Physiotherapy clinics, and patients at home after shoulder surgery, need a continuous passive motion machine for the shoulder: a rolling stand that slowly lifts and lowers the strapped-in arm between two set angles, for up to an hour at a time. The patient sits or lies beside it. One machine serves left and right shoulders.

The therapist must see both limits on the machine and change them without tools or a screen. The patient must be able to stop it at any moment, even if its software fails, and the limb must not drop when power is lost. It is wiped daily with alcohol-free disinfectant.

The maker is a small metalworking shop that sells through dealers. Dealers do the repairs with hand tools, and want to change the electronics without dismantling the machine. Tooling money is short.

| Need | Target or limit |
|---|---|
| Volume | 200 a year |
| Arm lift | 0 to 180°, limits in steps of 10° or finer |
| Top speed | 4.5°/s |
| Limb | 5.3 kg (patient of 100 kg) |
| Torque at the shoulder | 40 N m, elbow straight |
| Shoulder height above floor | 820 to 1020 mm |
| Upper arm, shoulder to elbow | 280 to 340 mm |
| Tilt of the plane of movement | at least 10° up and down, adjustable with the limb strapped in |
| Reversal when the patient resists | adjustable, 5 to 15 N m |
| Supply | existing class II adapter, 12 V, 15 W |
| Height when parked | at most 1350 mm |
| Base, wheels in any position | within a 1000 mm circle |
| Mass | at most 55 kg |
| Safety | IEC 60601-1, including stability |
| Works cost | €2,400 |
| Tooling, whole product | €8,000 |

## Design

**What the arm asks of the machine**

I start with the limb. It weighs 52 N, and I take all of it at the wrist. With the elbow straight, the wrist support stands 622 mm from the shoulder axis, so the limb gives 52 × 0.622 = 32 N m. The machine's own arm, about 2.1 kg at some 0.37 m, adds 8. That is the 40 N m of the brief. With the forearm pointing forward the load is different: limb, arm and head pull about 38 N m forward on whatever carries the head.

The stand must not tip with the arm held out sideways. Five legs put the castors on a radius of 331 mm. With the wheels trailing inward, the tipping edge is 227 mm from the column. The limb then hangs 553 mm outside it, giving 29 N m, against about 33 kg × 9.81 × 0.227 = 73 N m from frame, column and carriage. Four legs on the same radius would bring the edge in to 193 mm, so I keep five. The 44 N m left over are too few: 37 N at the column's top would tip it. The standard's push test takes a quarter of the weight, 115 N, at the highest point. With the head fully up that is the guard's rim at 1307 mm, which makes 151 N m. Each millimetre that the edge moves out adds 0.51 N m, so it must lie 436 mm from the column, and a 1000 mm circle allows 277. The castors must stand 258 mm further out, in a circle of about 1400 mm, and I ask the buyer whether there is room for that beside chair and bed. Each leg is 28.6 mm solid bar with one bend. Half the laden weight on one leg, 257 N at 315 mm, stresses it to 35 N/mm², and the longer legs to about 72; the steel yields at 235.

**Height without a telescope**

A telescopic column would park lower, but 1350 mm doesn't ask for that, and its sliding joints cost money. I use one fixed steel tube, 60.3 × 31.75 × 4.8 mm, ending at 1194 mm with its cap, and a carriage that slides outside it on two acetal liners. The 38 N m bend the tube to about 6 N/mm².

A 140 N gas spring inside the tube carries the 127 N of carriage, head and arm. It is long: tube and eye take 568 mm. At the lowest setting its upper pin is 713 mm above the floor. Standing level with the top of the lower cylinder, at 165 mm, it would have only 548 mm. So column and spring go down through the hub and stand on a plate inside the hollow cylinder, 36 mm above the floor. An M10 lever clamps the carriage, and the ends of a slot in the column's back stop the lift pin. The axis travels from 740 to 1140 mm.

The lever alone isn't enough: loosened with a limb strapped in, it lets the carriage sink with 127 + 52 − 140 = 39 N. So a sprung 6 mm pin beside the slot drops into notches in the column, 20 mm apart, and stays there until a hand pulls its knob. The notches are 12 mm high, so that the pin can also find them while the carriage sinks: over 20 mm it reaches at most 0.3 m/s, which leaves the pin 20 ms. That it catches is to be tested. A carriage clamped between two notches can still sink by up to 20 mm when the lever is loosened. With a limb strapped in, that hazard stays open: a gas spring with stronger damping must slow the drop, and isn't in the model yet.

**A tilt that can't let go**

A clamped pivot would be cheap, but whoever loosens it has 38 N m in their hands, with a patient attached. I use a screw jack instead: an M10 spindle between two brass trunnions, turned by a star knob. At full downward tilt its lever arm is shortest, 47 mm, so it carries 38 / 0.047 = 810 N. Its lead angle of 3° is well below the friction angle, 6.6° or more, so it holds wherever it is left. One turn gives about 1.5°. Lobes on the tilt plate stop the head at 15° down and 20° up. Further down the swinging arm nears the column, and further up the guard does.

**Lifting slowly, and holding without a brake**

A planetary gearmotor strong enough to drive the arm directly would run backward under the limb, and so need a brake. A worm stage holds by itself. A small gearmotor gives 2 N m at 47 rpm, followed by a bought 62:1 set: a ground worm and a bronze wheel. Less 0.06 N m for the seals, and at 34 percent worm efficiency, that gives 1.94 × 62 × 0.34 = 41 N m. Speed is 47 / 62 rpm, or 4.5°/s. The margin over 40 N m is thin.

The output shaft is 20 mm in two 6004 bearings 54 mm apart. The overhanging arm and limb bend it with about 24 N m, which puts roughly 0.5 kN on a bearing. The wheel's tooth force, 1.03 kN at 40 N m, adds up to 0.65 kN, against a static rating of about 5 kN.

For reversal I first think of motor current. But most of the motor's effort goes into worm friction, which changes with grease and temperature. The worm's thrust doesn't depend on that: it is the output torque over the wheel's 38.75 mm radius, or 25.8 N for each N m. So a ring load cell sits behind each worm bearing. At 40 N m it sees 1.03 kN of its 2 kN.

**Limits that can be seen and touched**

Angles kept in software would need a screen. I put two movable stops on a 304 mm dial, latched into 72 holes, so they step by 5°. Each has a sprung paddle that keeps a microswitch closed until the pointer pushes it. Each switch gates the motor's pulses for its own direction, so a broken wire also bars that way. Leads to movable stops would tangle, so spring contacts in the stops roll on gold rings behind the dial, and one fixed lead serves both. No cable runs on the arm.

The patient's stop button breaks the motor's supply and drops a relay, without software. After a power cut, a hexagon key through the cover's top winds the worm.

**An arm that changes sides**

The upper tube slides through the hub, which puts the elbow from 251 to 387 mm from the axis with the upper support left where it is. A nylon-tipped lever would let the tube rock in its play at each reversal. The hub's lever has a steel tip and presses through a brass shoe: 3 kN over half the bearing length, 27 mm, resists 81 N m. At the elbow, a plain friction clamp could creep under the forearm, so I use 72 face teeth drawn together by a cam lever. For the other shoulder the snap buttons are pressed, the arm goes in turned over, and the supports are turned about.

**What 200 a year allows**

Moulds for the two large covers alone would use up the tooling money. Base shell and head cover are vacuum-formed ABS, which asks for draft and generous radii. The socket box is printed, and the cradles are cut from sheet and bent hot. Plates are laser-cut; the frame is sawn, bent and welded. The liners' seats, the catch's thread and the threads for the shell's screws are cut after welding, which takes out its distortion: the catch's pin has only 0.25 mm on each side in its notch. Gears, bearings, levers, castors and gas spring are bought.

The frame is welded first. Castors, spring and column follow, then the shell is lowered over the column, and then the carriage. The head is built on a flat chassis and hung on the tilt pin; the arm comes last. The control board leaves backward on a hatch with four screws, and no two of its plugs fit the same socket. The price of this order is that the shell comes off only after the carriage.

Two sensors leave from outside as well. Screwed to the chassis from within, the angle sensor would come out only with hub, dial, cover and gear case off. So it sits on a plate that is drawn out backward through the chassis; its plug follows through a channel in the gear case, and a cord tied to it draws the new lead in. The upper load cell leaves through the cover's top, where the worm is wound. A 10 mm hole would do for the key, but the cell's cap measures 50 mm across its corners, so the hole is 51 mm wide, under a rubber plug. Before that cap is undone, the arm must hang plumb and empty: held out sideways, its own 8 N m can press the worm against the cap with 8 × 25.8 = 206 N, and the arm could drop.

**Check against the brief**

- Lift: met with the elbow bent, about 180° between the switching points, in 5° steps that are seen and set on the dial without tools. Missed with the elbow straight at low settings: the forearm tube then hangs 763 mm below the axis and meets the base when the shoulder is lower than about 1 m, so a straight arm can't come down to 0° there. Clearing its path would take away legs that keep the stand upright, so I ask the buyer: may the elbow stay bent there? Both shoulders: met.
- Speed: missed at full load. The motor wants 1.6 A and the adapter gives 1.25, so 40 N m moves at about 3.5°/s. Light limbs get 4.5. Full speed needs 12 × 1.6 = 19 W, so I ask the buyer whether a larger adapter is allowed.
- Limb and torque: 41 N m calculated, to be tested, since it rests on a worm friction of 0.1. A straight arm with the wrist support slid fully out would exceed it, at 52 × 0.718 + 8 = 45 N m. Before release the support needs a stop further in, or the machine a stronger gearmotor.
- Shoulder height: met, 740 to 1140 mm, with notches from 750 to 1130. Upper arm: met, 251 to 387 mm.
- Tilt: met, 15° down and 20° up, with the limb in. Steeper planes are out of reach.
- Reversal: set from 3 to 20 N m; to be tested. Within 20° of hanging or of straight up the limb can't be weighed, so a session can't start there; the up and down keys must first move the arm away.
- Supply: met, 12 V and 15 W, at the cost in speed above.
- Holding without power: to be tested. The worm locks above a friction of 0.052; below that the gearhead's drag must help.
- Stop without software: provided in the circuit, to be tested.
- Parked height: met, 1194 mm. Base: 877 mm over the castor pedals as drawn, but missed once it is steady enough, at about 1400 mm.
- Mass: taken as 47 kg, to be weighed. The longer legs add 6.5 kg of bar, which nearly uses up the 55.
- IEC 60601-1: missed for stability, since 37 N at the column's top tips the stand. The rest of it and hour-long sessions: to be tested. Wiping: missed for the foam pads and fabric straps, which soak up disinfectant; the pads need a sealed skin, and the straps coated webbing with buckles, since hook-and-loop can't be sealed. Elsewhere wiping is to be tested. The motor bridge will run hot: its temperature at 1.6 A must be worked out, and its cooling sized to suit.
- Electronics from outside: met for the control board, the angle sensor and the upper load cell. Missed for the track board, which needs hub and dial off, and for the lower cell, the gearmotor, the knobs' potentiometers and the cover's two buttons, which are reached only with hub, dial and cover off. The cell can't follow the upper one: it is 8 mm thick, worm and motor shaft end 2 mm apart, and the motor bracket's screws lie behind the dial. I ask the buyer whether all these may stay repairs behind the dial.
- Works cost and tooling: not costed, so neither €2,400 nor €8,000 is shown; parts, hours and forming tools must be added up before release. Formed covers, laser-cut plates, the fixed column and the small motor without a brake serve them.

One habit must be taught. Whoever pulls the catch with the height lever loose and a limb strapped in has 39 N in their hands, so height is set first. The model that follows has none of the changes that I ask the buyer about, and mustn't be released without the steadier base.

design.py (build123d, millimetres) builds the pieces and their assembly, and ends with product, the parts list, where each made piece names the folder of its shop programs. Its other words: bodies: what moves as one, the first standing still; joins: how the copies of a body hold; joints: a tree, each at 0 in the pose drawn; stops: copies that meet at the end of a range; loops: pins that close a linkage; couples: gears, screws, belts and cables; followers: pushed along until they touch; springs: their two ends; cables: drawn only; order: each copy with the way it comes from, and how far; show: about six seconds of the product at work; carries: the load of its use; yearly: how many are made in a year; spec: the ratings, loads, sizes and flows of such a product; drives: what moves each axis; tools: tool points with their payload. Part 1 of 4:

FILE: design.py
"""Shoulder continuous passive motion machine: a rolling stand, a worm-driven head behind a dial, and a hand-set arm support."""
import functools
import math

from build123d import *


# ---------------------------------------------------------------- threads and fits
PITCH = {2: 0.4, 3: 0.5, 4: 0.7, 5: 0.8, 6: 1.0, 8: 1.25, 10: 1.5, 12: 1.75}
TAP_DRILL = {2: 1.6, 3: 2.5, 4: 3.3, 5: 4.2, 6: 5.0, 8: 6.8, 10: 8.5, 12: 10.2}
CLEAR = {2: 2.4, 3: 3.4, 4: 4.5, 5: 5.5, 6: 6.6, 8: 9.0, 10: 11.0}
PILOT_PITCHES = 3  # a blind hole is drilled so many pitches deeper than its thread
SINK = 2.24  # ISO 10642 head over thread diameter
LEAD_IN = 0.5  # the chamfer on what is put together
PLUG_CAP, PLUG_WALL = 3, 1.5
PLUG_RIBS, PLUG_RIB_H, PLUG_RIB_T, PLUG_GRIP = (2, 5, 8), 0.6, 1, 0.03  # a tube plug's ribs stand 0.4 higher until the tube bends them over

# ---------------------------------------------------------------- base
LEG_ANGLES = [18 + 72 * k for k in range(5)]
CASTOR_R, CASTOR_H, CASTOR_TRAIL, CASTOR_STEM = 331, 128, 41, 12
WHEEL_D, WHEEL_W, WHEEL_CENTRE_D = 100, 28, 60
POT_D, POT_Z, POT_H, POT_EDGE = 114.3, 18, 147, 2
FLOOR_D, FLOOR_T, FLOOR_RECESS, FLOOR_PLAY, SPRING_STUD_L = 99, 12.7, 5, 0.3, 10  # the plate in the lower cylinder that column and gas spring stand on
HUB_PLATE_T, HUB_TUBE_H, HUB_TUBE_WALL = 12.7, 126, 9.53
PINCH_HEIGHTS, PINCH_SCREW_L = (30, 108), 55
LEG_D, LEG_Z, LEG_BEND_R, LEG_SLOPE = 28.575, 288, 150, 45
FOOT_W, FOOT_H = 31.75, 30
SHELL_SCREW_R, SHELL_POST_D, SHELL_POST_THREAD = 107, 11.112, 11
SHELL_WALL, SHELL_TOP, DOME_FLAT = 3, 333, 20
DOME_ARCS, DOME_SKIRT = [(125, 30), (330, 30), (60, 22)], 70  # radius and angle, from the crown down
RIDGE_FROM, RIDGE_TO, RIDGE_Z = 40, 116, 321
RIDGE_ARCS = [(130, 12), (360, 37), (150, 36)]
LEG_CROWN, LEG_SECTION, LEG_SKIRTS, CREASE_R, FORM_FOOT = 5.5, [(20, 69), (400, 14.5)], (0, 90, 30), 3, 120
SHELL_RIM, SHELL_HEEL = (207, 198), (300, 133)  # radius and height where the lower edge turns
POT_TOP, FLOOR_TOP = POT_Z + POT_H, POT_Z + FLOOR_RECESS + FLOOR_T
HUB_TUBE_Z = POT_TOP + HUB_PLATE_T
LEG_TAIL = (LEG_Z - CASTOR_H - FOOT_H - LEG_BEND_R * (1 - math.cos(math.radians(LEG_SLOPE)))) / math.sin(math.radians(LEG_SLOPE))
LEG_ROOT = CASTOR_R - POT_D / 2 - LEG_BEND_R * math.sin(math.radians(LEG_SLOPE)) - LEG_TAIL * math.cos(math.radians(LEG_SLOPE))
SHELL_POST_H = RIDGE_Z - SHELL_WALL - LEG_Z - LEG_D / 2

# ---------------------------------------------------------------- column and carriage
COLUMN_W, COLUMN_D, COLUMN_WALL, COLUMN_R, COLUMN_TOP = 60.325, 31.75, 4.8, 7, 1191
SOCKET_PLAY, SHELL_PLAY, LINER_PLAY, LINER_SEAT_PLAY = 0.3, 1, 0.25, 0.08  # the column is drawn precision tube, EN 10305-5, within 0.3
LIFT_Z, LIFT_RANGE, LIFT_SLOT_W = 1003, (-290, 110), 9
SPRING_ROD_D, SPRING_ROD_L, SPRING_TUBE_D, SPRING_TUBE_L, SPRING_EYE = 10, 570, 21, 550, 18
SLEEVE_W, SLEEVE_D, SLEEVE_WALL, SLEEVE_R, SLEEVE_Z, SLEEVE_H = 73.025, 44.45, 3.2, 6, 925, 147
LINER_H, LINER_FLANGE, LINER_SCREW, LINER_HOLE = 22, 3, 11, 3.4
SEAT_W, SEAT_D, SEAT_DEPTH = 68, 39.4, 23  # the liners' seats are milled after welding, through the tube's scatter and its seam
CLAMP_PLATE_W, CLAMP_PLATE_H, CLAMP_PLATE_T, CLAMP_PLATE_X, CLAMP_PLATE_Z = 48, 66, 12.7, -6, 1018
CLAMP_X, CLAMP_Z, CLAMP_STUD_L = -18.5, 1032, 25  # the lever presses beside the column's side wall, away from the slot
# On the slot's other side an indexing plunger keeps the carriage in the column's notches, until its knob is pulled. It stands below the lever's sweep.
CATCH_X, CATCH_Z, CATCH_BOSS_D, CATCH_D, CATCH_L, CATCH_HEX_H = 14, 956, 24, 12, 18, 5
CATCH_PIN_D, CATCH_STROKE, CATCH_COLLAR_D, CATCH_COLLAR_L, CATCH_ROD_D = 6, 6, 8, 3, 4
CATCH_NOTCH_W, CATCH_NOTCH_H, CATCH_PITCH = 6.5, 12, 20  # higher than the pin, so it finds them while the carriage sinks
TILT_Z, TILT_RANGE = 1000, (-15, 20)  # further down the swinging arm would near the column, and further up the guard
TILT_PLATE_T, TILT_BOSS_R, TILT_LOBE_R, TILT_STOP_ARM = 9.53, 22, 14, 40
TILT_HOLLOW, TILT_HOLLOW_R = (55, -5), 27  # the plate's upper edge keeps clear of the column's lever
# A screw jack sets the tilt and holds it at every angle; there is no release. Its M10 spindle locks itself (lead angle 3 degrees, friction angle 6.6 or more).
# Head, arm and limb weigh up to 38 N m, which is 800 N on the spindle; raising them takes 2 N m at most at the knob, and one turn is 1.5 degrees.
TRUNNION_AT, TRUNNION_NUT_AT, TRUNNION_LUG_R = (18, -55), (70, -50), 15  # backward and up from the tilt's axis: the bearing on the block, the nut on the plate
TRUNNION_D, TRUNNION_H, TRUNNION_AXIS, TRUNNION_FLATS, TRUNNION_SHANK, TRUNNION_PLAY = 22, 16.5, 8.7, 18, 16, 0.2
TRUNNION_CLIP, CLIP_PLAY, CLIP_LAND = (12, 23, 1.3), 0.05, 2.5  # DIN 6799: groove, outside, thickness
SPINDLE_D, SPINDLE_END_D, SPINDLE_COLLAR_D, SPINDLE_COLLAR_L, SPINDLE_WASHER_T, SPINDLE_PLAY = 10, 8, 15.5, 4, 1.6, 0.1
SPINDLE_STUD, SPINDLE_STUD_L = 6, 9.6  # a locknut clamps the washer to the journal's end, and takes the pull when the knob is wound against the lower stop lobe
SPINDLE_RELIEF_D, SPINDLE_RELIEF_W, SPINDLE_SHOULDER, SPINDLE_SEAT_L, KNOB_PIN_D, KNOB_PIN_AT = 7.8, 2.5, 92, 16, 3, 8
STAR_D, STAR_LOBES, STAR_H, STAR_HUB_D, STAR_HUB_L = 63, 7, 18, 20, 20
TILT_STEP, TILT_STEP_R = (-2, -30), 8  # the corner of the block that is milled away for the jack
TILT_PIN_D, TILT_STUB_D, TILT_STUB_L, TILT_THREAD_L, TILT_FLATS, TILT_FLAT_L = 25, 22, 6.5, 22, 21, 4
TILT_WASHER_D, TILT_WASHER_T, TILT_NUT_WASHER_T, TILT_KEYED = 44, 1.5, 4.76, 3  # the nut's washer is keyed on the pin's flats, so the head can't undo the nut
# A disc spring under the locknut presses the block between its two acetal washers with 1.65 kN. That takes out the play; the jack alone holds the weight.
DISC_D, DISC_BORE, DISC_T, DISC_FITTED = 34, 12.3, 1.5, 2.1  # 2.5 high when free
TILT_BLOCK_T, TILT_BLOCK_R, TILT_SCREWS, TILT_THREAD = 25.4, 62, (-50, -25, 25, 50), 16
COLUMN_L = COLUMN_TOP - FLOOR_TOP
TILT_PLATE_X = -SLEEVE_W / 2 - TILT_PLATE_T
TILT_BLOCK_X = TILT_PLATE_X - TILT_WASHER_T
TILT_STACK = TILT_BLOCK_T + 2 * TILT_WASHER_T
TILT_JOURNAL_L = TILT_STACK + TILT_KEYED
TILT_STEP_DEPTH = 2 * TRUNNION_AXIS - TILT_WASHER_T

# ---------------------------------------------------------------- head: x right, y up, z out of the chassis toward the dial
AXIS_X, CHASSIS_Y, AXIS_Z = -89, -32, 1030
CHASSIS_T = 6.35
HEAD_OUTLINE = [(-120, 69, 30), (-120, -202, 14), (42, -202, 14), (42, -122, 60), (50.5, -92, 60), (50.5, 69, 25)]  # x, y, corner radius
COVER_H, COVER_WALL, COVER_DRAFT, COVER_EDGE, COVER_GAP = 77.5, 2.5, 3, 8, 0.5  # the cover bears on its posts, its rim just clear
COVER_POSTS = [(-88, 50), (-97, -104), (10, -110)]
LEAD_HOLE, LEAD_HOLE_D, GROMMET_BORE = (0, -43), 13, 10  # the limit lead's small plug passes the grommet
WIND_HOLE_D, WIND_KEY, WIND_DEPTH = 51, 5, 6  # without power, a hexagon key through the cover's top winds the worm, 5.8 degrees a turn; the upper load cell and its cap come out there
BOX_X, BOX_W, BOX_H, BOX_D, BOX_WALL, BOX_EDGE = -44, 72, 51, 40, 2.5, 4
BOX_BOSS_D, BOX_PILOT, BOX_SCREW_INSET = 8, 2.3, 6
BOX_LEAD_X, BOX_LEAD_Z, BOX_LEAD_D = -44, 5, 12  # open to the rim, so cover and box lift off the leads
JACK_Y, JACK_Z = 8, 12  # the plug passes well behind the power switch
POWER_X, START_X, BUTTON_Z = 19, -94, 44
KNOBS, CLIP_Y = [(12, -138), (12, -170)], 30  # speed, and the force at which it reverses
HEAD_TOP, HEAD_BOTTOM = HEAD_OUTLINE[0][1], HEAD_OUTLINE[1][1]
BOX_Y = HEAD_BOTTOM - BOX_H / 2
BOX_SCREWS = [(i * (BOX_W / 2 - BOX_SCREW_INSET), j * (BOX_H / 2 - BOX_SCREW_INSET)) for i in (-1, 1) for j in (-1, 1)]
TILT_BACK = -CHASSIS_Y - CHASSIS_T
BLOCK_SCREWS = [(TILT_BLOCK_X - TILT_BLOCK_T / 2 - AXIS_X, TILT_Z - AXIS_Z + s) for s in TILT_SCREWS]

# Worm stage: a matched set to DIN 3976, a ground worm in a throated CuSn12 wheel, packed with polyglycol grease NLGI 00.
# At 40 N m its flanks bear 270 N/mm2 of the 425 allowed; its teeth bear 120 N m in shear.
MODULE, TEETH, PRESSURE_ANGLE, BACKLASH = 1.25, 62, 20, 0.15
WORM_PITCH_D, WORM_ROOT_D, WORM_GAP_TIP, WORM_L, WORM_NECK_D = 22.4, 19.4, 1.0, 32, 15
WORM_JOURNAL_D, WORM_TOP_D, WORM_END_D, WORM_END_L, SHAFT_FLAT, FLAT_L = 10, 9.5, 8, 18, 3.5, 13
CENTRES, WORM_Z, HOB_OVERSIZE = 50, 36, 1.5
LEAD_ANGLE = math.degrees(math.atan(MODULE / WORM_PITCH_D))
WORM_LEAD = math.pi * MODULE
WORM_TIP_D = WORM_PITCH_D + 2 * MODULE
WHEEL_PITCH_D = TEETH * MODULE
WHEEL_THROAT_D = WHEEL_PITCH_D + 2 * MODULE
GEAR_D, GEAR_FACE, GEAR_HUB_D, GEAR_NOSE_D, GEAR_NOSE_L = 81, 16, 34, 25, 3
MAIN_BEARING, WORM_BEARING = (20, 42, 12, 27, 27), (10, 30, 9, 22, 17)  # sealed 6004, and angular contact 7200 face to face: bore, outside, width, inner ring at each end
REAR_BEARING_Z, FRONT_BEARING_Z, END_PLAY, WORM_PLAY = 10, 64, 0.2, 0.1
SHAFT_D, COLLAR_D, SHAFT_START, COLLAR_Z, SHAFT_END, SHAFT_THREAD = 20, 25, 10.5, 54, 149.5, 22
KEY_W, KEY_L, KEY_DEPTH, KEYWAY_TO, KEY_PLACES = 6, 28, 3.5, 12.8, (38, 133)  # DIN 6885 A 6 x 6
SENSOR_D, SENSOR_H, SENSOR_SCREWS, SENSOR_LEAD_X, SENSOR_CHANNEL = 30, 5, [(5.12, 9.73), (-5.12, -9.73)], -10, (9, 5)  # it reads a magnet in the shaft's rear end, through the case's closed wall
SENSOR_PLATE_T, SENSOR_PLATE_W, SENSOR_PLATE_PLAY, SENSOR_PLATE_SCREWS = 2, 11, 0.2, [(10, 19), (-10, -19)]  # it comes out backward on this plate, between the tilt's block and nut; its plug passes the channel
MAGNET_HEAD, MAGNET_STUD_L, MAGNET_THREAD = 3, 8, 10
CASE_LEFT, CASE_RIGHT, CASE_HALF, CASE_H, CASE_CORNERS = -69, 44, 54, 55, (3, 20)
CASE_POCKET_D, CASE_LEAD_IN, CASE_FLOOR, CASE_RELIEF_D, CASE_WALL = 83, 1, 24, 34, (5.3, 7)
CASE_SCREWS, CASE_THREAD = [(-57, 44), (-57, -44), (0, 47), (0, -47)], 11
LID_D, LID_T, LID_SPIGOT, NOSE_D, NOSE_BORE, PILOT_D, PILOT_H = 107, 6, 6, 60, 27, 32, 4
LID_SCREW_R, LID_SCREW_ANGLES, LID_THREAD, LID_PLAY = 48, (55, 110, -110, -55), 12, 0.1
# The grease is shut in by a lip seal on the output, one on each neck of the worm, an O-ring on the lid's spigot, and the filling plug.
SEAL_D, SEAL_W, WORM_SEAL_Y = 35, 7, 27  # 25 x 35 x 7; the worm's are 15 x 30 x 7, pressed to depth with a stepped mandrel
ORING_BORE, ORING_CORD, ORING_GROOVE_W, ORING_Z = 80, 2, 2.65, 52  # squeezed by a quarter
FILL_AT, FILL_THREAD, FILL_PLUG_L, FILL_HEAD_D, FILL_HEAD_H, FILL_RING_T = (8, 35), 10, 8, 14, 3, 1  # x and z on the case's top; DIN 908 M10 x 1
# The worm's thrust is the output's torque over the wheel's radius, 25.8 N for each N m. It rests on a ring load cell behind each bearing.
# The bearings' outer rings slide in their greased bore, which costs the reading 6 percent at most.
CELL_D, CELL_BORE, CELL_H, CELL_RIM, CELL_HUB, CELL_RELIEF = 29.9, 12, 8, 24, 17, 0.5  # its rim bears on the outer ring, its hub on the cap
CELL_NOTCH_W, CELL_NOTCH_DEPTH = 5, 6.5
CAP_W, CAP_T, CAP_PITCH, CAP_THREAD = 38, 3.04, 28, 9
COUPLING_D, COUPLING_L, COUPLING_Y, COUPLING_SCREW = 25, 28, -73, 7
MOTOR_Y, MOTOR_D, MOTOR_L, GEARHEAD_D, GEARHEAD_L = -94, 38, 57, 42, 38
MOTOR_PILOT, MOTOR_PILOT_HOLE, MOTOR_PCD, MOTOR_HOLE, MOTOR_SHAFT_L = 25, 25.03, 35, 4.5, 20  # face of a 42 mm planetary gearhead
BRACKET_T, BRACKET_R, BRACKET_W, BRACKET_H, BRACKET_FOOT, BRACKET_SCREW = 3.04, 3.2, 68, 58, 32, (27, 23)
BOARD_AT, BOARD_W, BOARD_L, BOARD_T, BOARD_SPACER, BOARD_INSET = (-92, -28), 42, 120, 1.6, 10, 4.5
HATCH_W, HATCH_L, HATCH_T, HATCH_PITCH, WINDOW_PLAY = 54, 152, 4.76, (30, 138), 1.5  # the board comes out backward on it
# No plug fits another's socket: JST series, ways, and place on the board
BOARD_PLUGS = {"supply": ("VH", 2, -14, -45), "motor": ("VH", 3, 12, -45), "limits": ("XH", 4, 12, 3), "buttons": ("XH", 5, 0, -54), "hand control": ("XH", 6, -10, -2),
               "angle": ("PH", 3, 7, 54), "knobs": ("PH", 4, -6, 54), "lower cell": ("PH", 5, -10, 46), "upper cell": ("PH", 6, 9, 46)}
BOARD_HOLES = [(i * (BOARD_W / 2 - BOARD_INSET), j * (BOARD_L / 2 - BOARD_INSET)) for i in (-1, 1) for j in (-1, 1)]
BRACKET_SCREWS = [(-CENTRES + i * BRACKET_SCREW[0], MOTOR_Y - BRACKET_SCREW[1]) for i in (-1, 1)]
GEAR_BACK = REAR_BEARING_Z + MAIN_BEARING[2]
CELL_Y = CASE_HALF - CELL_H
WORM_SHOULDER = CELL_Y - WORM_BEARING[2] - WORM_PLAY / 2

# dial and range stops
GUARD_D, GUARD_T = 334, 4
DIAL_D, DIAL_T, DIAL_Z, DIAL_SCREW_R, DIAL_THREAD = 304, 4.76, 108, 22, 11
DIAL_HOLES, DIAL_HOLE_R, DIAL_HOLE_D = 72, 130, 6
GROOVE_R, GROOVE_W, GROOVE_DEPTH = 146, 3.4, 2
SCALE_D, SCALE_T, SCALE_HOLE, ENGRAVE_DEPTH = 240, 1, 58, 0.3
SCALE_RINGS, SCALE_STEP, SCALE_TICK = (62, 76, 90, 104), 10, 7  # one ring of ticks for each movement
STOP_PLACES = (-5, -190)  # from the top, anticlockwise
STOP_INNER, STOP_OUTER, STOP_HALF, STOP_H = 121, 161, 17.5, 16
STOP_PLAY, STOP_BACK_PLAY, STOP_RIM_PLAY = 0.15, 0.5, 0.6
STOP_SCREW_R, STOP_SCREW_ANGLE = 156.6, 10.5
STOP_LEAD_ANGLE, STOP_LEAD_D = 5, 4.5
STOP_BACK_T, TONGUE_W, TONGUE_H = 14.5, 3, 1.7
STOP_LID, STOP_LID_HALF, STOP_LID_NOTCH, STOP_LID_T = (123, 159.5), 14.5, 6, 1
TONGUE_FROM = 11  # degrees from the stop's middle: it stands at both ends
# The black tab is a sprung paddle, which keeps a microswitch closed. The pointer trips it with 2 N, and so does a finger between the two, wherever the pointer then is.
# Places are from the paddle's pivot: x toward the side that the pointer comes from, y outward.
TAB_ANGLE, TAB_INNER, TAB_OUTER, TAB_W, TAB_CORNER = 11.5, 105, 119, 28, 2
PADDLE_R, PADDLE_T, PADDLE_EYE_R, PADDLE_POST_D, PADDLE_PLAY = 135, 6, 6.5, 7.5, 0.2
PADDLE_ARM, PADDLE_ARM_Y, PADDLE_TIP, PADDLE_NOSE = 39.5, 1.5, 2, 2.5  # its nose rests on the switch's case, so the plunger can't be pressed too far
PADDLE_SWING = 7  # the switch opens at 1.5 degrees; at 7 the paddle lies on a buttress, so the pointer can't pass a stop, nor a stop the pointer
PADDLE_SPRING_X, PADDLE_SPRING_Y, PADDLE_SPRING_D, PADDLE_SEAT_D, PADDLE_WIRE, PADDLE_FITTED, PADDLE_FREE = -11, 5.5, 5, 5.3, 0.5, 13.5, 19  # 4 N
ROOM_X, ROOM_Y, BUTTRESS_END, ROOM_CORNERS = (-51, 9), (-14.5, 9), (-23, -3), (2.5, 10)  # open toward the dial
# Subminiature microswitch with a plain pin. From the line of its holes, the pin stands 9 when free, switches at 8.4, and is held at 7.7.
SWITCH_W, SWITCH_L, SWITCH_T, SWITCH_Z, SWITCH_PITCH, SWITCH_FACE = 19.8, 9.5, 6.4, 3.6, 9.5, 6.6
COMMON_TAG, NO_TAG, NC_TAG = 8, 0, -8  # the common tag lies at the pin's end; held down, it is joined to the normally open one
PLUNGER_X, PLUNGER_OFFSET, PLUNGER_HELD, PLUNGER_FREE, PLUNGER_D = -31, 2.75, 7.7, 9, 2
CHANNEL_FROM, CHANNEL_W, CHANNEL_Z, GROOVE_KNEE, GROOVE_FORK, WIRE_GROOVE_DEPTH = (-47, 2), 5, 6, 128, 120, 3.5  # the switch's two wires lie in these, potted with epoxy
# No lead runs to a stop: two sprung contacts in its back roll on gold rings behind the dial, all the way round.
TRACK_D, TRACK_BORE, TRACK_T, TRACK_SCREW_R, TRACK_W = 240, 64, 2, 95, 3.5
TRACK_RINGS = {"upper": 117, "feed": 112.5, "lower": 108}
CONTACT_D, CONTACT_L, CONTACT_FLANGE_D, CONTACT_FLANGE_T, CONTACT_BALL, CONTACT_GAP, CONTACT_LUG_W = 3, 7, 3.8, 0.5, 1.8, 2, 12
# A sprung latch locks each stop in a hole of the dial; its tail, between dial and guard, is squeezed toward the stop to free it. Heights are from the joint face.
LATCH_T, LATCH_PIVOT, LATCH_EYE_R, LATCH_NOSE, LATCH_TAIL, LATCH_H = 4.76, (157, -2), 4.5, 125, 167, 5
LATCH_TOOTH, LATCH_TOOTH_TIP, LATCH_TOOTH_H, LATCH_SLOT_W, LATCH_SLOT_DEPTH, LATCH_NOTCH = 3, 1.8, 3.2, 5.1, 9, 3
LATCH_PIN_D, LATCH_PIN_L, LATCH_PIN_PLAY = 4, 12, 0.1
DETENT_R, DETENT_BORE, DETENT_SPRING_D, DETENT_WIRE, DETENT_FITTED, DETENT_FREE = 139, 8, 7.5, 0.6, 7.5, 11
NOSE_END = DIAL_Z - DIAL_T
STOP_JOINT = -DIAL_T - STOP_BACK_PLAY
DETENT_FLOOR = -LATCH_H - DETENT_FITTED
ROOM_TOP, PADDLE_Z = SWITCH_Z + SWITCH_T, SWITCH_Z + SWITCH_T / 2
SWITCH_AT = (PLUNGER_X - PLUNGER_OFFSET, PADDLE_ARM_Y - PLUNGER_HELD)
CONTACT_LUG_Z = STOP_BACK_PLAY - TRACK_T - CONTACT_GAP
LATCH_REACH, LATCH_HEEL = LATCH_PIVOT[0] - LATCH_NOSE, LATCH_H + LATCH_PIVOT[1]
LATCH_OPEN = round(math.degrees(math.asin((LATCH_SLOT_DEPTH + LATCH_PIVOT[1]) / math.hypot(LATCH_REACH, LATCH_HEEL)) - math.atan(LATCH_HEEL / LATCH_REACH)), 2)

# ---------------------------------------------------------------- arm: x along the upper arm, y tangential, z toward the patient
ARM_DIP, ARM_Z = 21, 170
HUB_D, HUB_Z, HUB_END, HUB_SEAT, HUB_RECESS_D, HUB_FLAT = 63.5, 117, 186, 150, 26.5, 27.5
# The hub's lever has a steel tip, and presses the tube through a brass shoe. Its 3 kN bed the tube along the whole way: it takes 81 N m to tip it, and 900 N to slide it.
SHOE_W, SHOE_T, SHOE_EDGE, SHOE_L, SHOE_WEB, SHOE_PLAY = 19.05, 6.35, 3, 20, 2.8, 0.3  # round-edged flat bar
HUB_MOUTH_D, HUB_MOUTH_DEPTH, SHOE_THROAT = 41, 5.5, 15  # the plug keeps the shoe in its pocket
POINTER_T, POINTER_R, POINTER_TIP, POINTER_ROOT, POINTER_SCREWS, POINTER_THREAD = 4.76, 111, 2.5, 14, [(0, 22), (0, -22)], 13  # it reaches only the paddles
POINTER_TAPER = math.degrees(math.asin((POINTER_ROOT - POINTER_TIP) / (POINTER_R - POINTER_TIP)))
TUBE_H, TUBE_W, TUBE_WALL, TUBE_PLAY = 31.75, 15.875, 3, 0.15
SHOE_BACK = TUBE_H / 2 + SHOE_WEB
ARM_TAIL = 65
SNAP_D, SNAP_HOLE, SNAP_INSET, SNAP_PROUD, SNAP_W, SNAP_T, SNAP_L = 6.35, 6.5, 18, 4, 7, 0.5, 45  # a spring button under each tube's end stops what slides there
ELBOW_X, ELBOW_D, ELBOW_TOP, ELBOW_JOINT, ELBOW_BOTTOM, ELBOW_OPEN = 370, 31.75, 22, -53, -135, 13
SPIGOT_D, SPIGOT_L, SPIGOT_THREAD, SPIGOT_ROOM, SPIGOT_FLATS, SPIGOT_FLAT_L = 20, 34, 16, 36, 17, 7
SPIGOT_SEAT, SPIGOT_STUD_L, SPIGOT_STUD_DEPTH, SPIGOT_RELIEF_D, SPIGOT_RELIEF_W = 20, 15, 17, 7.8, 2.5
ELBOW_TEETH, TOOTH_ANGLE, TOOTH_TIP, ELBOW_LIFT = 72, 60, 0.3, 1  # face teeth, with their tips so far past the joint's plane
FOREARM_Y, FOREARM_L, WRIST_IN = -115, 390, -50
UPPER_SLIDER_X, WRIST_SLIDER_X = 172, 252
SLIDER_L, SLIDER_BLOCK_L, SLIDER_W, SLIDER_TOP, SLIDER_FOOT, SLIDER_R, SLIDER_COLLAR, SLIDER_PITCH = 42, 30, 29, 24, 28, 6, 3.5, 16
BAR_W, BAR_T, BAR_BEND_R, BAR_TAIL, BAR_HOLE = 32, 6.35, 11, 14, 10.3
BAR_RISER, BAR_DROP, BAR_REACH = 35, 60, 135
BOSS_D, BOSS_H, BOSS_JOURNAL_D, BOSS_JOURNAL_L, BOSS_STUD_L, BOSS_PITCH, BOSS_THREAD = 38, 13, 10, 13, 18, 22, 8.5
BUSH_D, BUSH_H, SWIVEL_WASHER_T = 25, 10, 0.91
UPPER_SWIVEL = 13
CRADLE_T, CRADLE_L, CRADLE_EDGE_R, CRADLE_FLAT, CRADLE_SIDE, CRADLE_LIP = 5, 124, 108, 16, 8, 15
CRADLE_BOWL, CRADLE_FLARE = (26, 70), (6, 60)  # inside radius and angle
PAD_T, PAD_L, PAD_SIDE = 5, 86, 6
STRAP_W, STRAP_T, SLOT_W, SLOT_L, SLOT_AT = 38, 1.5, 4, 42, 5.5
STRAP_FLAT, STRAP_THROUGH, STRAP_TURN_R, STRAP_GAP = 10, 7, 6, 0.7
STRAP_SEWN, STRAP_END = 15, [(66, 47), (26,)]  # the stitched lap, and the hook end, which lies over the whole arch when the limb is slim
ROLL_K = 0.5  # where the neutral line lies in a sheet that is bent hot over a form
STOP_SCREW_HEAD = 5.5
FOREARM_STOP = WRIST_SLIDER_X + WRIST_IN - (SLIDER_L + STOP_SCREW_HEAD) / 2


# ================================================================ features that many pieces share
def polar(r, angle):
    return r * math.cos(math.radians(angle)), r * math.sin(math.radians(angle))


def square(pitch):
    return [(i * pitch / 2, j * pitch / 2) for i in (-1, 1) for j in (-1, 1)]


def profile(*corners):
    """A turned piece's half section from corners (diameter, z) or (diameter, z, chamfer), as points (radius, z)."""
    plain, points = [Vector(c[0] / 2, c[1]) for c in corners], []
    for k, corner in enumerate(corners):
        beside = (plain[k - 1], plain[(k + 1) % len(plain)])
        points += [plain[k] + (p - plain[k]).normalized() * corner[2] for p in beside] if len(corner) > 2 else [plain[k]]
    return [(p.X, p.Y) for p in points]


def turned(points):
    with BuildSketch(Plane.XZ) as half:
        Polygon(*points, align=None)
    revolve(half.sketch, Axis.Z)


def rod(d, z0, z1, mode=Mode.ADD):
    with Locations((0, 0, (z0 + z1) / 2)):
        Cylinder(d / 2, abs(z1 - z0), mode=mode)


def bored(d, z0, z1):
    rod(d, z0, z1, Mode.SUBTRACT)


def tapped(size, depth):
    """A blind thread that goes down from the present locations, with its deeper pilot hole."""
    bored(size, 0, -depth)
    bored(TAP_DRILL[size], 0, -depth - PILOT_PITCHES * PITCH[size])


def sunk(size, depth):
    """A clearance hole with a 90 degree countersink, down from the present locations."""
    bored(CLEAR[size], 0, -depth)
    mouth(CLEAR[size], (SINK * size - CLEAR[size]) / 2)


def mouth(d, size=LEAD_IN):
    Cone(d / 2, d / 2 + size, size, align=(Align.CENTER, Align.CENTER, Align.MAX), mode=Mode.SUBTRACT)


def hexagon(flats, z0, z1, mode=Mode.ADD):
    with BuildSketch(Plane.XY.offset(z0)) as six:
        RegularPolygon(flats / 2, 6, major_radius=False)
    extrude(six.sketch, z1 - z0, mode=mode)


def column_section(grow, mode=Mode.ADD):
    RectangleRounded(COLUMN_W + 2 * grow, COLUMN_D + 2 * grow, COLUMN_R + grow, mode=mode)


def oval_section(grow, mode=Mode.ADD):
    SlotOverall(TUBE_H + 2 * grow, TUBE_W + 2 * grow, mode=mode)


def sector(inner, outer, half, corner=0):
    """A piece of a ring, even about +y."""
    with BuildSketch() as ring:
        Circle(outer)
        Circle(inner, mode=Mode.SUBTRACT)
        Polygon((0, 0), polar(2 * outer, 90 - half), polar(2 * outer, 90 + half), align=None, mode=Mode.INTERSECT)
        if corner:
            fillet(ring.vertices(), corner)
    return ring.sketch


def strip_path(start, moves):
    """Stations (point, heading) along a strip's middle line; a move is (length,) or (radius, angle)."""
    stations = [(Vector(*start), 0.0)]
    for move in moves:
        at, heading = stations[-1]
        turn = move[1] if len(move) > 1 else 0
        chord = 2 * move[0] * math.sin(math.radians(abs(turn)) / 2) if len(move) > 1 else move[0]
        stations.append((at + Vector(*polar(chord, heading + turn / 2)), heading + turn))
    return stations


def strip_section(start, moves, t, both=True):
    """The section of a bent strip in the YZ plane, mirrored if both."""
    stations = strip_path(start, moves)
    with BuildSketch(Plane.YZ) as section:
        with BuildLine():
            for side in (t / 2, -t / 2):
                points = [at + Vector(*polar(side, heading + 90)) for at, heading in stations]
                for a, b, (_, heading), move in zip(points, points[1:], stations, moves):
                    TangentArc(a, b, tangent=polar(1, heading)) if len(move) > 1 else Line(a, b)
            for at, heading in (stations[0], stations[-1]):
                Line(at + Vector(*polar(t / 2, heading + 90)), at - Vector(*polar(t / 2, heading + 90)))
        make_face()
        if both:
            mirror(about=Plane.YZ)
    return section.sketch


# ================================================================ base
POT_BORE = POT_D - 2 * HUB_TUBE_WALL
POT_PROFILE = profile((FLOOR_D, 0, LEAD_IN), (POT_D, 0, POT_EDGE), (POT_D, POT_H), (POT_BORE, POT_H), (POT_BORE, FLOOR_RECESS + FLOOR_T), (FLOOR_D, FLOOR_RECESS + FLOOR_T))
SHELL_POST_PROFILE = profile((0, 0), (SHELL_POST_D, 0), (SHELL_POST_D, SHELL_POST_H, LEAD_IN), (0, SHELL_POST_H))


def make_lower_cylinder():
    with BuildPart() as pot:
        turned(POT_PROFILE)
    return pot.part


def make_floor_plate():
    with BuildPart() as plate:
        rod(FLOOR_D - 2 * FLOOR_PLAY, -FLOOR_T, 0)
        bored(8, -FLOOR_T, 0)
    return plate.part


def make_hub_plate():
    with BuildPart() as plate:
        with BuildSketch():
            Circle(POT_D / 2)
            column_section(SOCKET_PLAY, Mode.SUBTRACT)
        extrude(amount=HUB_PLATE_T)
    return plate.part


def make_hub_tube():
    with BuildPart() as tube:
        rod(POT_D, 0, HUB_TUBE_H)
        bored(POT_BORE, 0, HUB_TUBE_H)
        with Locations(*[Pos(0, 0, z) * Rot(90, 0, 0) for z in PINCH_HEIGHTS]):
            bored(8, 0, POT_D)
    return tube.part


def make_leg():
    with BuildPart() as leg:
        with BuildLine(Plane.XZ) as path:
            root = Line((0, 0), (LEG_ROOT, 0))
            knee = JernArc(root @ 1, root % 1, LEG_BEND_R, -LEG_SLOPE)
            PolarLine(knee @ 1, LEG_TAIL, -LEG_SLOPE)
        with BuildSketch(Plane.YZ):
            Circle(LEG_D / 2)
        sweep(path=path.line)
    return leg.part


def make_foot():
    rise = FOOT_W / 2 / math.tan(math.radians(LEG_SLOPE))
    with BuildPart() as foot:
        with BuildSketch(Plane.XZ):
            Polygon((-FOOT_W / 2, 0), (FOOT_W / 2, 0), (FOOT_W / 2, FOOT_H + rise), (-FOOT_W / 2, FOOT_H - rise), align=None)
        extrude(amount=FOOT_W / 2, both=True)
        bored(CASTOR_STEM, 0, FOOT_H + rise)
    return foot.part


def make_shell_post():
    with BuildPart() as post:
        turned(SHELL_POST_PROFILE)
        with Locations((0, 0, SHELL_POST_H)):
            tapped(5, SHELL_POST_THREAD)
    return post.part


def dome_form(inset):
    with BuildPart() as dome:
        with BuildSketch(Plane.XZ):
            with BuildLine():
                crown = last = Line((0, SHELL_TOP - inset), (DOME_FLAT, SHELL_TOP - inset))
                for radius, angle in DOME_ARCS:
                    last = JernArc(last @ 1, last % 1, radius - inset, -angle)
                skirt = Line(last @ 1, last @ 1 + (last % 1) * DOME_SKIRT)
                Polyline(skirt @ 1, (0, (skirt @ 1).Y), crown @ 0)
            make_face()
        revolve(axis=Axis.Z)
    return dome.part


def leg_form(inset):
    """One arched leg of the shell: its section runs level out of the dome, then swings down through three arcs, with its flanks carried on below."""
    with BuildSketch(Plane.YZ.offset(RIDGE_TO)) as arch:
        with BuildLine():
            last = Line((0, RIDGE_Z - inset), (LEG_CROWN, RIDGE_Z - inset))
            for radius, angle in LEG_SECTION:
                last = JernArc(last @ 1, last % 1, radius - inset, -angle)
            Line(last @ 1, (0, (last @ 1).Y))
            mirror(about=Plane.YZ)
        make_face()
    faces = []
    for skirt in LEG_SKIRTS:
        with BuildSketch(Plane.YZ.offset(RIDGE_TO)) as deeper:
            add(arch.sketch_local)
            if skirt:
                top, foot = last @ 1, last @ 1 + (last % 1) * skirt
                Polygon(top, (-top.X, top.Y), (-foot.X, foot.Y), foot, align=None)
        faces.append(deeper.sketch.face())
    ridge, inward = Vector(RIDGE_TO, 0, RIDGE_Z), Vector(0, 0, -1)
    with BuildPart() as leg:
        extrude(arch.sketch, RIDGE_TO - RIDGE_FROM, dir=(-1, 0, 0))
        for radius, angle in RIDGE_ARCS:
            axis, inward = Axis(ridge + inward * radius, (0, 1, 0)), inward.rotate(Axis.Y, angle)
            revolve(faces[0], axis, angle)
            ridge, faces = axis.position - inward * radius, [face.rotate(axis, angle) for face in faces[1:]]
    return leg.part


@functools.cache
def shell_form(inset):
    """The shell before it is trimmed, as a solid: its outside, or the tool inside it."""
    dome, leg = dome_form(inset), leg_form(inset)
    with BuildPart() as form:
        add(dome)
        with PolarLocations(0, len(LEG_ANGLES), LEG_ANGLES[0]):
            add(leg)
        split(bisect_by=Plane.XY.offset(FORM_FOOT))
        fillet([edge for edge in form.edges().filter_by(GeomType.BSPLINE) if edge.center().Z > FORM_FOOT + 1], CREASE_R + inset)
    return form.part


def make_base_shell():
    outside, inside = shell_form(0), shell_form(SHELL_WALL)
    with BuildPart() as shell:
        add(outside)
        add(inside, mode=Mode.SUBTRACT)
        with BuildSketch(Plane.XZ):
            Polygon((0, 0), (2 * CASTOR_R, 0), (2 * CASTOR_R, SHELL_HEEL[1]), SHELL_HEEL, SHELL_RIM, (0, SHELL_RIM[1]), align=None)
        revolve(axis=Axis.Z, mode=Mode.SUBTRACT)
        with BuildSketch():
            column_section(SHELL_PLAY)
            with PolarLocations(SHELL_SCREW_R, len(LEG_ANGLES), LEG_ANGLES[0]):
                Circle(CLEAR[6] / 2)  # wide for the M5 screws: the frame is welded
        extrude(amount=SHELL_TOP, mode=Mode.SUBTRACT)
    return shell.part


# ---------------------------------------------------------------- braked swivel castor, bought
RACE_D, RACE_Z, FORK_W, FORK_T, AXLE_D = 60, 110, 41, 2.5, 8


def make_castor_stem():
    with BuildPart() as stem:
        turned(profile((0, RACE_Z), (20, RACE_Z), (20, 122), (48, 122), (48, CASTOR_H, 2), (CASTOR_STEM, CASTOR_H), (CASTOR_STEM, CASTOR_H + 20, 1), (0, CASTOR_H + 20)))
    return stem.part


def make_castor_fork():
    with BuildPart() as fork:
        with BuildSketch(Plane.XZ) as cheek:
            Polygon((-22, RACE_Z + 2), (-8, 100), (CASTOR_TRAIL - 3, 33), (CASTOR_TRAIL + 11, 46), (CASTOR_TRAIL + 11, 82), (76, 100), (76, RACE_Z + 2), align=None)
            fillet(cheek.vertices().sort_by(Axis.Y)[0], 7)
        extrude(amount=FORK_W / 2, both=True)
        with BuildSketch(Plane.XZ) as rib:  # pressed into each cheek
            Polygon((14, RACE_Z - 2), (14, 74), (30, 60), (30, RACE_Z - 2), align=None)
            fillet(rib.vertices(), 3)
        extrude(amount=FORK_W / 2 + 1.5, both=True)
        with BuildSketch(Plane.XZ) as ear:  # the pedal's pivot
            Polygon((62, RACE_Z + 2), (76, RACE_Z + 2), (76, 121), (69, 121), align=None)
            fillet(ear.vertices().group_by(Axis.Y)[-1], 2.5)
        extrude(amount=FORK_W / 2, both=True)
        with Locations((0, 0, RACE_Z + 2)):
            Box(200, FORK_W - 2 * FORK_T, 20, align=(Align.CENTER, Align.CENTER, Align.MIN), mode=Mode.SUBTRACT)
        with Locations((0, 0, RACE_Z - FORK_T)):
            Box(200, FORK_W - 2 * FORK_T, 100, align=(Align.CENTER, Align.CENTER, Align.MAX), mode=Mode.SUBTRACT)
        turned(profile((0, RACE_Z - 3), (RACE_D - 10, RACE_Z - 3), (RACE_D, RACE_Z + 2), (RACE_D, 122, 3), (0, 122)))
        bored(20.1, RACE_Z, 122)
        with Locations(Pos(CASTOR_TRAIL, 0, WHEEL_D / 2) * Rot(90, 0, 0)):
            rod(AXLE_D, -FORK_W / 2, FORK_W / 2)
        for side in (90, -90):
            with BuildSketch(Pos(CASTOR_TRAIL, 0, WHEEL_D / 2) * Rot(side, 0, 0) * Pos(0, 0, FORK_W / 2)):
                RegularPolygon(6.5, 6, major_radius=False)
            extrude(amount=5)
        with Locations(Pos(50, 0, 103) * Rot(90, 0, 0)):
            rod(7, FORK_W / 2, FORK_W / 2 + 1.5)
            rod(7, -FORK_W / 2, -FORK_W / 2 - 1.5)
    return fork.part


def make_castor_pedal():
    with BuildPart() as pedal:
        with BuildSketch(Plane.XZ) as side:
            Polygon((52, RACE_Z + 2), (76.5, RACE_Z + 2), (76.5, 106), (92, 106), (108, 110), (99, 123), (70, 121), (57, 127.5), (49, 126), align=None)
            fillet(side.vertices().filter_by(lambda v: v.X > 90), 3)
        extrude(amount=16, both=True)
        with Locations(*[Pos(x, 0, 121 + (x - 70) * 2 / 29) * Rot(90, 0, 0) for x in range(76, 97, 5)]):
            rod(2, -14, 14)  # tread
    return pedal.part


def make_castor_wheel():
    with BuildPart() as wheel:
        hub, guard = FORK_W / 2 - FORK_T - 0.2, WHEEL_W / 2  # a flat thread guard covers each side
        half = [(AXLE_D + 0.1, hub), (20, hub), (24, guard + 1), (WHEEL_CENTRE_D - 4, guard + 1), (WHEEL_CENTRE_D, guard - 2)]
        turned(profile(*half, *[(d, -z) for d, z in reversed(half)]))
    return wheel.part


def make_castor_tyre():
    with BuildPart() as tyre:
        rod(WHEEL_D, -WHEEL_W / 2, WHEEL_W / 2)
        fillet(tyre.edges().filter_by(GeomType.CIRCLE), 8)
        bored(WHEEL_CENTRE_D, -WHEEL_W / 2, WHEEL_W / 2)
        for side in (1, -1):
            bored(WHEEL_CENTRE_D + 12, side * (WHEEL_W / 2 - 2), side * WHEEL_W / 2)
    return tyre.part


# ================================================================ column and carriage
LIFT_SLOT_L = LIFT_RANGE[1] - LIFT_RANGE[0] + 8
LIFT_SLOT_Z = LIFT_Z + sum(LIFT_RANGE) / 2 - FLOOR_TOP
SLEEVE_HOLES = [(0, LIFT_Z - SLEEVE_Z, CLEAR[8]), (CLAMP_X, CLAMP_Z - SLEEVE_Z, CLEAR[10]), (CATCH_X, CATCH_Z - SLEEVE_Z, CATCH_D + 1)]
CATCH_SEAT = 4 - CATCH_L
CATCH_NOTCHES = [(CATCH_X, CATCH_Z - FLOOR_TOP + step + (CATCH_NOTCH_H - CATCH_NOTCH_W) / 2) for step in range(LIFT_RANGE[0] + 10, LIFT_RANGE[1], CATCH_PITCH)]
LINER_SCREW_HEIGHTS = (LINER_SCREW, SLEEVE_H - LINER_SCREW)
CLAMP_PLATE_HOLES = [(CLAMP_PLATE_X, LIFT_Z - CLAMP_PLATE_Z, 8), (CLAMP_PLATE_X - CLAMP_X, CLAMP_Z - CLAMP_PLATE_Z, 10)]
TILT_PIN_END = TILT_JOURNAL_L + TILT_THREAD_L
TILT_PIN_PROFILE = profile((0, -TILT_STUB_L), (TILT_STUB_D - 0.1, -TILT_STUB_L, 1), (TILT_STUB_D - 0.1, 0), (TILT_PIN_D - 0.05, 0), (TILT_PIN_D - 0.05, TILT_JOURNAL_L, 0.3),
                           (12, TILT_JOURNAL_L), (12, TILT_PIN_END, 1.2), (0, TILT_PIN_END))


def clip_end(d, clip, start):
    """The corners of a shaft's end that carries an E-clip, from the axis up to the groove's near side at z = start."""
    far = start - clip[2] - CLIP_PLAY
    return [(0, far - CLIP_LAND), (d, far - CLIP_LAND, LEAD_IN), (d, far), (clip[0], far), (clip[0], start), (d, start)]


TRUNNION_GROOVE, SPINDLE_STEP = -TILT_PLATE_T - TRUNNION_PLAY, -TRUNNION_FLATS / 2 - SPINDLE_PLAY
TRUNNION_PROFILE = profile(*clip_end(TRUNNION_SHANK - 0.05, TRUNNION_CLIP, TRUNNION_GROOVE), (TRUNNION_SHANK - 0.05, 0), (TRUNNION_D, 0), (TRUNNION_D, TRUNNION_H, LEAD_IN), (0, TRUNNION_H))
SPINDLE_TIP, SPINDLE_COLLAR = SPINDLE_STEP - SPINDLE_STUD_L, TRUNNION_FLATS / 2 + SPINDLE_COLLAR_L
SPINDLE_THREAD, SPINDLE_END = SPINDLE_COLLAR + SPINDLE_RELIEF_W, SPINDLE_SHOULDER + SPINDLE_SEAT_L
SPINDLE_PROFILE = profile((0, SPINDLE_TIP), (SPINDLE_STUD, SPINDLE_TIP, LEAD_IN), (SPINDLE_STUD, SPINDLE_STEP), (SPINDLE_END_D - 0.05, SPINDLE_STEP),
                          (SPINDLE_END_D - 0.05, TRUNNION_FLATS / 2), (SPINDLE_COLLAR_D, TRUNNION_FLATS / 2, 0.3),
                          (SPINDLE_COLLAR_D, SPINDLE_COLLAR, 0.3), (SPINDLE_RELIEF_D, SPINDLE_COLLAR), (SPINDLE_RELIEF_D, SPINDLE_THREAD), (SPINDLE_D, SPINDLE_THREAD),
                          (SPINDLE_D, SPINDLE_SHOULDER, LEAD_IN), (SPINDLE_END_D - 0.03, SPINDLE_SHOULDER), (SPINDLE_END_D - 0.03, SPINDLE_END, LEAD_IN), (0, SPINDLE_END))


def jack_span(tilt):
    """From the spindle's bearing to its nut, at this tilt."""
    return Vector(TRUNNION_NUT_AT) - Vector(TRUNNION_AT).rotate(Axis.Z, -tilt)


def make_column():
    with BuildPart() as column:
        with BuildSketch():
            column_section(0)
            column_section(-COLUMN_WALL, Mode.SUBTRACT)
        extrude(amount=COLUMN_L)
        with BuildSketch(Plane.XZ):
            with Locations((0, LIFT_SLOT_Z)):
                SlotOverall(LIFT_SLOT_L, LIFT_SLOT_W, rotation=90)  # its ends stop the lift pin
            with Locations(*CATCH_NOTCHES):
                SlotOverall(CATCH_NOTCH_H, CATCH_NOTCH_W, rotation=90)  # the catch's pin rests in their lower ends
        extrude(amount=-COLUMN_D, mode=Mode.SUBTRACT)
    return column.part


def make_column_cap():
    with BuildPart() as cap:
        with BuildSketch():
            column_section(0)
        extrude(amount=PLUG_CAP)
        fillet(cap.faces().sort_by(Axis.Z)[-1].edges(), 1.5)
        with BuildSketch():
            column_section(-COLUMN_WALL - PLUG_RIB_H)
            column_section(-COLUMN_WALL - PLUG_RIB_H - PLUG_WALL, Mode.SUBTRACT)
        extrude(amount=-14)
        for depth in PLUG_RIBS:
            with BuildSketch(Plane.XY.offset(-depth)):
                column_section(PLUG_GRIP - COLUMN_WALL)
                column_section(-COLUMN_WALL - PLUG_RIB_H - PLUG_WALL, Mode.SUBTRACT)
            extrude(amount=-PLUG_RIB_T)
    return cap.part


def make_gas_spring_rod():
    with BuildPart() as piston:
        rod(SPRING_ROD_D, 0, SPRING_ROD_L)
        rod(8, -SPRING_STUD_L, 0)
        hexagon(13, 0, 6)
    return piston.part


def make_gas_spring_tube():
    with BuildPart() as tube:
        rod(SPRING_TUBE_D, -SPRING_EYE - SPRING_TUBE_L, -SPRING_EYE)
        bored(SPRING_ROD_D + 0.1, -SPRING_EYE - SPRING_TUBE_L, -SPRING_EYE - 5)
        with BuildSketch(Plane.XZ):
            Circle(8)
            Rectangle(16, SPRING_EYE, align=(Align.CENTER, Align.MAX))
            Circle(4.1, mode=Mode.SUBTRACT)
        extrude(amount=5, both=True)
    return tube.part


def make_sleeve():
    with BuildPart() as sleeve:
        with BuildSketch():
            RectangleRounded(SLEEVE_W, SLEEVE_D, SLEEVE_R)
            offset(amount=-SLEEVE_WALL, mode=Mode.SUBTRACT)
        extrude(amount=SLEEVE_H)
        with BuildSketch(Plane.XY, Plane.XY.offset(SLEEVE_H - SEAT_DEPTH)):
            RectangleRounded(SEAT_W, SEAT_D, SLEEVE_R)
        extrude(amount=SEAT_DEPTH, mode=Mode.SUBTRACT)
        for x, z, d in SLEEVE_HOLES + [(0, z, 3) for z in LINER_SCREW_HEIGHTS]:
            with Locations(Pos(x, 0, z) * Rot(-90, 0, 0)):
                bored(d, 0, SLEEVE_D)
    return sleeve.part


def make_liner():
    with BuildPart() as liner:
        with BuildSketch():
            RectangleRounded(SLEEVE_W, SLEEVE_D, SLEEVE_R)
        extrude(amount=-LINER_FLANGE)
        with BuildSketch():
            RectangleRounded(SEAT_W - 2 * LINER_SEAT_PLAY, SEAT_D - 2 * LINER_SEAT_PLAY, SLEEVE_R)
        extrude(amount=LINER_H)
        with BuildSketch(Plane.XY.offset(-LINER_FLANGE)):
            column_section(LINER_PLAY)
        extrude(amount=LINER_FLANGE + LINER_H, mode=Mode.SUBTRACT)
        with Locations(Pos(0, 0, LINER_SCREW) * Rot(-90, 0, 0)):
            bored(LINER_HOLE, 0, SLEEVE_D)
    return liner.part


def make_clamp_plate():
    with BuildPart() as plate:
        with BuildSketch():
            RectangleRounded(CLAMP_PLATE_W, CLAMP_PLATE_H, 5)
        extrude(amount=CLAMP_PLATE_T)
        for x, y, size in CLAMP_PLATE_HOLES:
            with Locations((x, y)):
                bored(size, 0, CLAMP_PLATE_T)
    return plate.part

def make_catch_boss():
    return ring(CATCH_BOSS_D, CATCH_D, CLAMP_PLATE_T)


def make_catch_body():
    with BuildPart() as body:
        rod(CATCH_D, -CATCH_L, 0)
        hexagon(14, 0, CATCH_HEX_H)
        bored(CATCH_PIN_D + 0.1, -CATCH_L, CATCH_SEAT)
        bored(CATCH_COLLAR_D + 0.2, CATCH_SEAT, CATCH_SEAT + CATCH_COLLAR_L + CATCH_STROKE)
        bored(CATCH_ROD_D + 0.1, CATCH_SEAT, CATCH_HEX_H)
    return body.part


def make_catch_pin():
    tip, collar, knob = -CATCH_L - CATCH_STROKE, CATCH_SEAT + CATCH_COLLAR_L, CATCH_HEX_H + 0.3
    with BuildPart() as pin:
        turned(profile((0, tip), (CATCH_PIN_D, tip, LEAD_IN), (CATCH_PIN_D, CATCH_SEAT), (CATCH_COLLAR_D, CATCH_SEAT), (CATCH_COLLAR_D, collar), (CATCH_ROD_D, collar),
                       (CATCH_ROD_D, knob), (12, knob), (21, knob + 10), (21, knob + 18, 2), (0, knob + 18)))
    return pin.part


def make_tilt_plate():
    """Its two front lobes meet the back of the chassis at the ends of the tilt; its long arm carries the jack's nut."""
    low, high = [Vector(TILT_BACK - TILT_LOBE_R, way * TILT_STOP_ARM).rotate(Axis.Z, 180 - tilt) for tilt, way in zip(TILT_RANGE, (1, -1))]
    rim = [(low, TILT_LOBE_R), (Vector(TRUNNION_NUT_AT), TRUNNION_LUG_R), (Vector(TILT_HOLLOW), -TILT_HOLLOW_R), (high, TILT_LOBE_R), (Vector(0, 0), TILT_BOSS_R)]
    corners = []
    for (a, ra), (b, rb) in zip(rim, rim[1:] + rim[:1]):
        outward = (b - a).normalized().rotate(Axis.Z, -math.degrees(math.acos((ra - rb) / (b - a).length)))
        corners += [a + outward * ra, b + outward * rb]
    with BuildPart() as plate:
        with BuildSketch():
            Polygon(*corners, align=None)
            for centre, radius in rim:
                with Locations(centre):
                    Circle(abs(radius), mode=Mode.ADD if radius > 0 else Mode.SUBTRACT)
        extrude(amount=TILT_PLATE_T)
        bored(TILT_STUB_D, 0, TILT_PLATE_T)
        with Locations(Pos(*TRUNNION_NUT_AT) * Rot(180, 0, 0)):
            bored(TRUNNION_SHANK, 0, -TILT_PLATE_T)
            mouth(TRUNNION_SHANK)
    return plate.part


def make_tilt_pin():
    with BuildPart() as pin:
        turned(TILT_PIN_PROFILE)
        with Locations((0, 0, TILT_JOURNAL_L)):
            with PolarLocations(TILT_FLATS / 2, 2, 90):
                Box(TILT_PIN_D, TILT_PIN_D, TILT_FLAT_L, align=(Align.MIN, Align.CENTER, Align.MAX), mode=Mode.SUBTRACT)
    return pin.part


def ring(outer, inner, t):
    with BuildPart() as washer:
        rod(outer, 0, t)
        bored(inner, 0, t)
    return washer.part


def make_tilt_washer():
    return ring(TILT_WASHER_D, TILT_PIN_D + 0.4, TILT_WASHER_T)


def make_tilt_nut_washer():
    with BuildPart() as washer:
        rod(TILT_WASHER_D, 0, TILT_NUT_WASHER_T)
        with BuildSketch():
            Circle(TILT_PIN_D / 2 + 0.15)
            Rectangle(TILT_WASHER_D, TILT_FLATS + 0.3, mode=Mode.INTERSECT)
        extrude(amount=TILT_NUT_WASHER_T, mode=Mode.SUBTRACT)
    return washer.part


def make_disc_spring():
    with BuildPart() as spring:
        turned(profile((DISC_D, 0), (DISC_D, DISC_T), (DISC_BORE, DISC_FITTED), (DISC_BORE, DISC_FITTED - DISC_T)))
    return spring.part


def make_tilt_block():
    with BuildPart() as block:
        with BuildSketch() as outline:
            Circle(TILT_BLOCK_R)
            split(bisect_by=Plane.YZ)
            Rectangle(TILT_BACK, 2 * TILT_BLOCK_R, align=(Align.MAX, Align.CENTER))
            with Locations(TRUNNION_AT):
                Circle(TRUNNION_LUG_R)
            fillet(outline.vertices().filter_by(lambda v: v.X > 1 and abs(math.hypot(v.X, v.Y) - TILT_BLOCK_R) < 0.01 and v.Y < TILT_STEP[1]), TILT_STEP_R)
        extrude(amount=-TILT_BLOCK_T)
        with BuildSketch():
            with Locations(TILT_STEP):
                RectangleRounded(2 * TILT_BLOCK_R, 2 * TILT_BLOCK_R, TILT_STEP_R, align=(Align.MIN, Align.MAX))
        extrude(amount=-TILT_STEP_DEPTH, mode=Mode.SUBTRACT)
        for d, at in ((TILT_PIN_D, (0, 0, 0)), (TRUNNION_SHANK, (*TRUNNION_AT, -TILT_STEP_DEPTH))):
            with Locations(at):
                bored(d, 0, -TILT_BLOCK_T)
                mouth(d)
        with Locations(*[Pos(-TILT_BACK, s, -TILT_BLOCK_T / 2) * Rot(0, -90, 0) for s in TILT_SCREWS]):
            tapped(6, TILT_THREAD)
    return block.part


def trunnion(hole):
    """It swivels on its shank, which points down; the spindle passes through its head along x."""
    turned(TRUNNION_PROFILE)
    with Locations(Pos(0, 0, TRUNNION_AXIS) * Rot(0, 90, 0)):
        bored(hole, -TRUNNION_D, TRUNNION_D)
    with PolarLocations(TRUNNION_FLATS / 2, 2):
        Box(TRUNNION_D, TRUNNION_D, TRUNNION_H, align=(Align.MIN, Align.CENTER, Align.MIN), mode=Mode.SUBTRACT)


def make_spindle_bearing():
    with BuildPart() as bearing:
        trunnion(SPINDLE_END_D)
    return bearing.part


def make_spindle_nut():
    with BuildPart() as nut:
        trunnion(SPINDLE_D)
    return nut.part


def make_tilt_spindle():
    with BuildPart() as spindle:
        turned(SPINDLE_PROFILE)
        with Locations(Pos(0, 0, SPINDLE_SHOULDER + KNOB_PIN_AT) * Rot(0, 90, 0)):
            bored(KNOB_PIN_D, -SPINDLE_D, SPINDLE_D)
    return spindle.part


def make_tilt_knob():
    with BuildPart() as knob:
        with BuildSketch(Plane.XY.offset(STAR_HUB_L)) as star:
            Circle(STAR_D / 2)
            with PolarLocations(0.55 * STAR_D, STAR_LOBES, 180 / STAR_LOBES):
                Circle(0.15 * STAR_D, mode=Mode.SUBTRACT)
            fillet(star.vertices(), 3)
        extrude(amount=STAR_H)
        fillet(knob.edges().filter_by(Plane.XY), 2)
        rod(STAR_HUB_D, 0, STAR_HUB_L)
        bored(SPINDLE_END_D, 0, SPINDLE_SEAT_L + 2)
        with Locations(Pos(0, 0, KNOB_PIN_AT) * Rot(0, 90, 0)):
            bored(KNOB_PIN_D, -STAR_HUB_D, STAR_HUB_D)
    return knob.part


# ================================================================ head
LID_SCREWS = [polar(LID_SCREW_R, a) for a in LID_SCREW_ANGLES]
DIAL_SCREWS = [polar(DIAL_SCREW_R, a) for a in (45, 135, 225, 315)]
TRACK_SCREWS = [polar(TRACK_SCREW_R, 60 * k) for k in range(6)]
MOTOR_SCREWS = [polar(MOTOR_PCD / 2, a) for a in (45, 135, 225, 315)]
HATCH_HOLES = [(i * HATCH_PITCH[0] / 2, j * HATCH_PITCH[1] / 2) for i in (-1, 1) for j in (-1, 1)]
HATCH_THREADS = {3: BOARD_HOLES, 4: [(0, CLIP_Y)]}
CHASSIS_THREADS = {4: COVER_POSTS + [(BOARD_AT[0] + x, BOARD_AT[1] + y) for x, y in HATCH_HOLES], 5: BRACKET_SCREWS, 3: SENSOR_PLATE_SCREWS}
CHASSIS_M3 = [(BOX_X + x, BOX_Y + y) for x, y in BOX_SCREWS]
GLAND_AT = (BOX_X, BOX_Y)
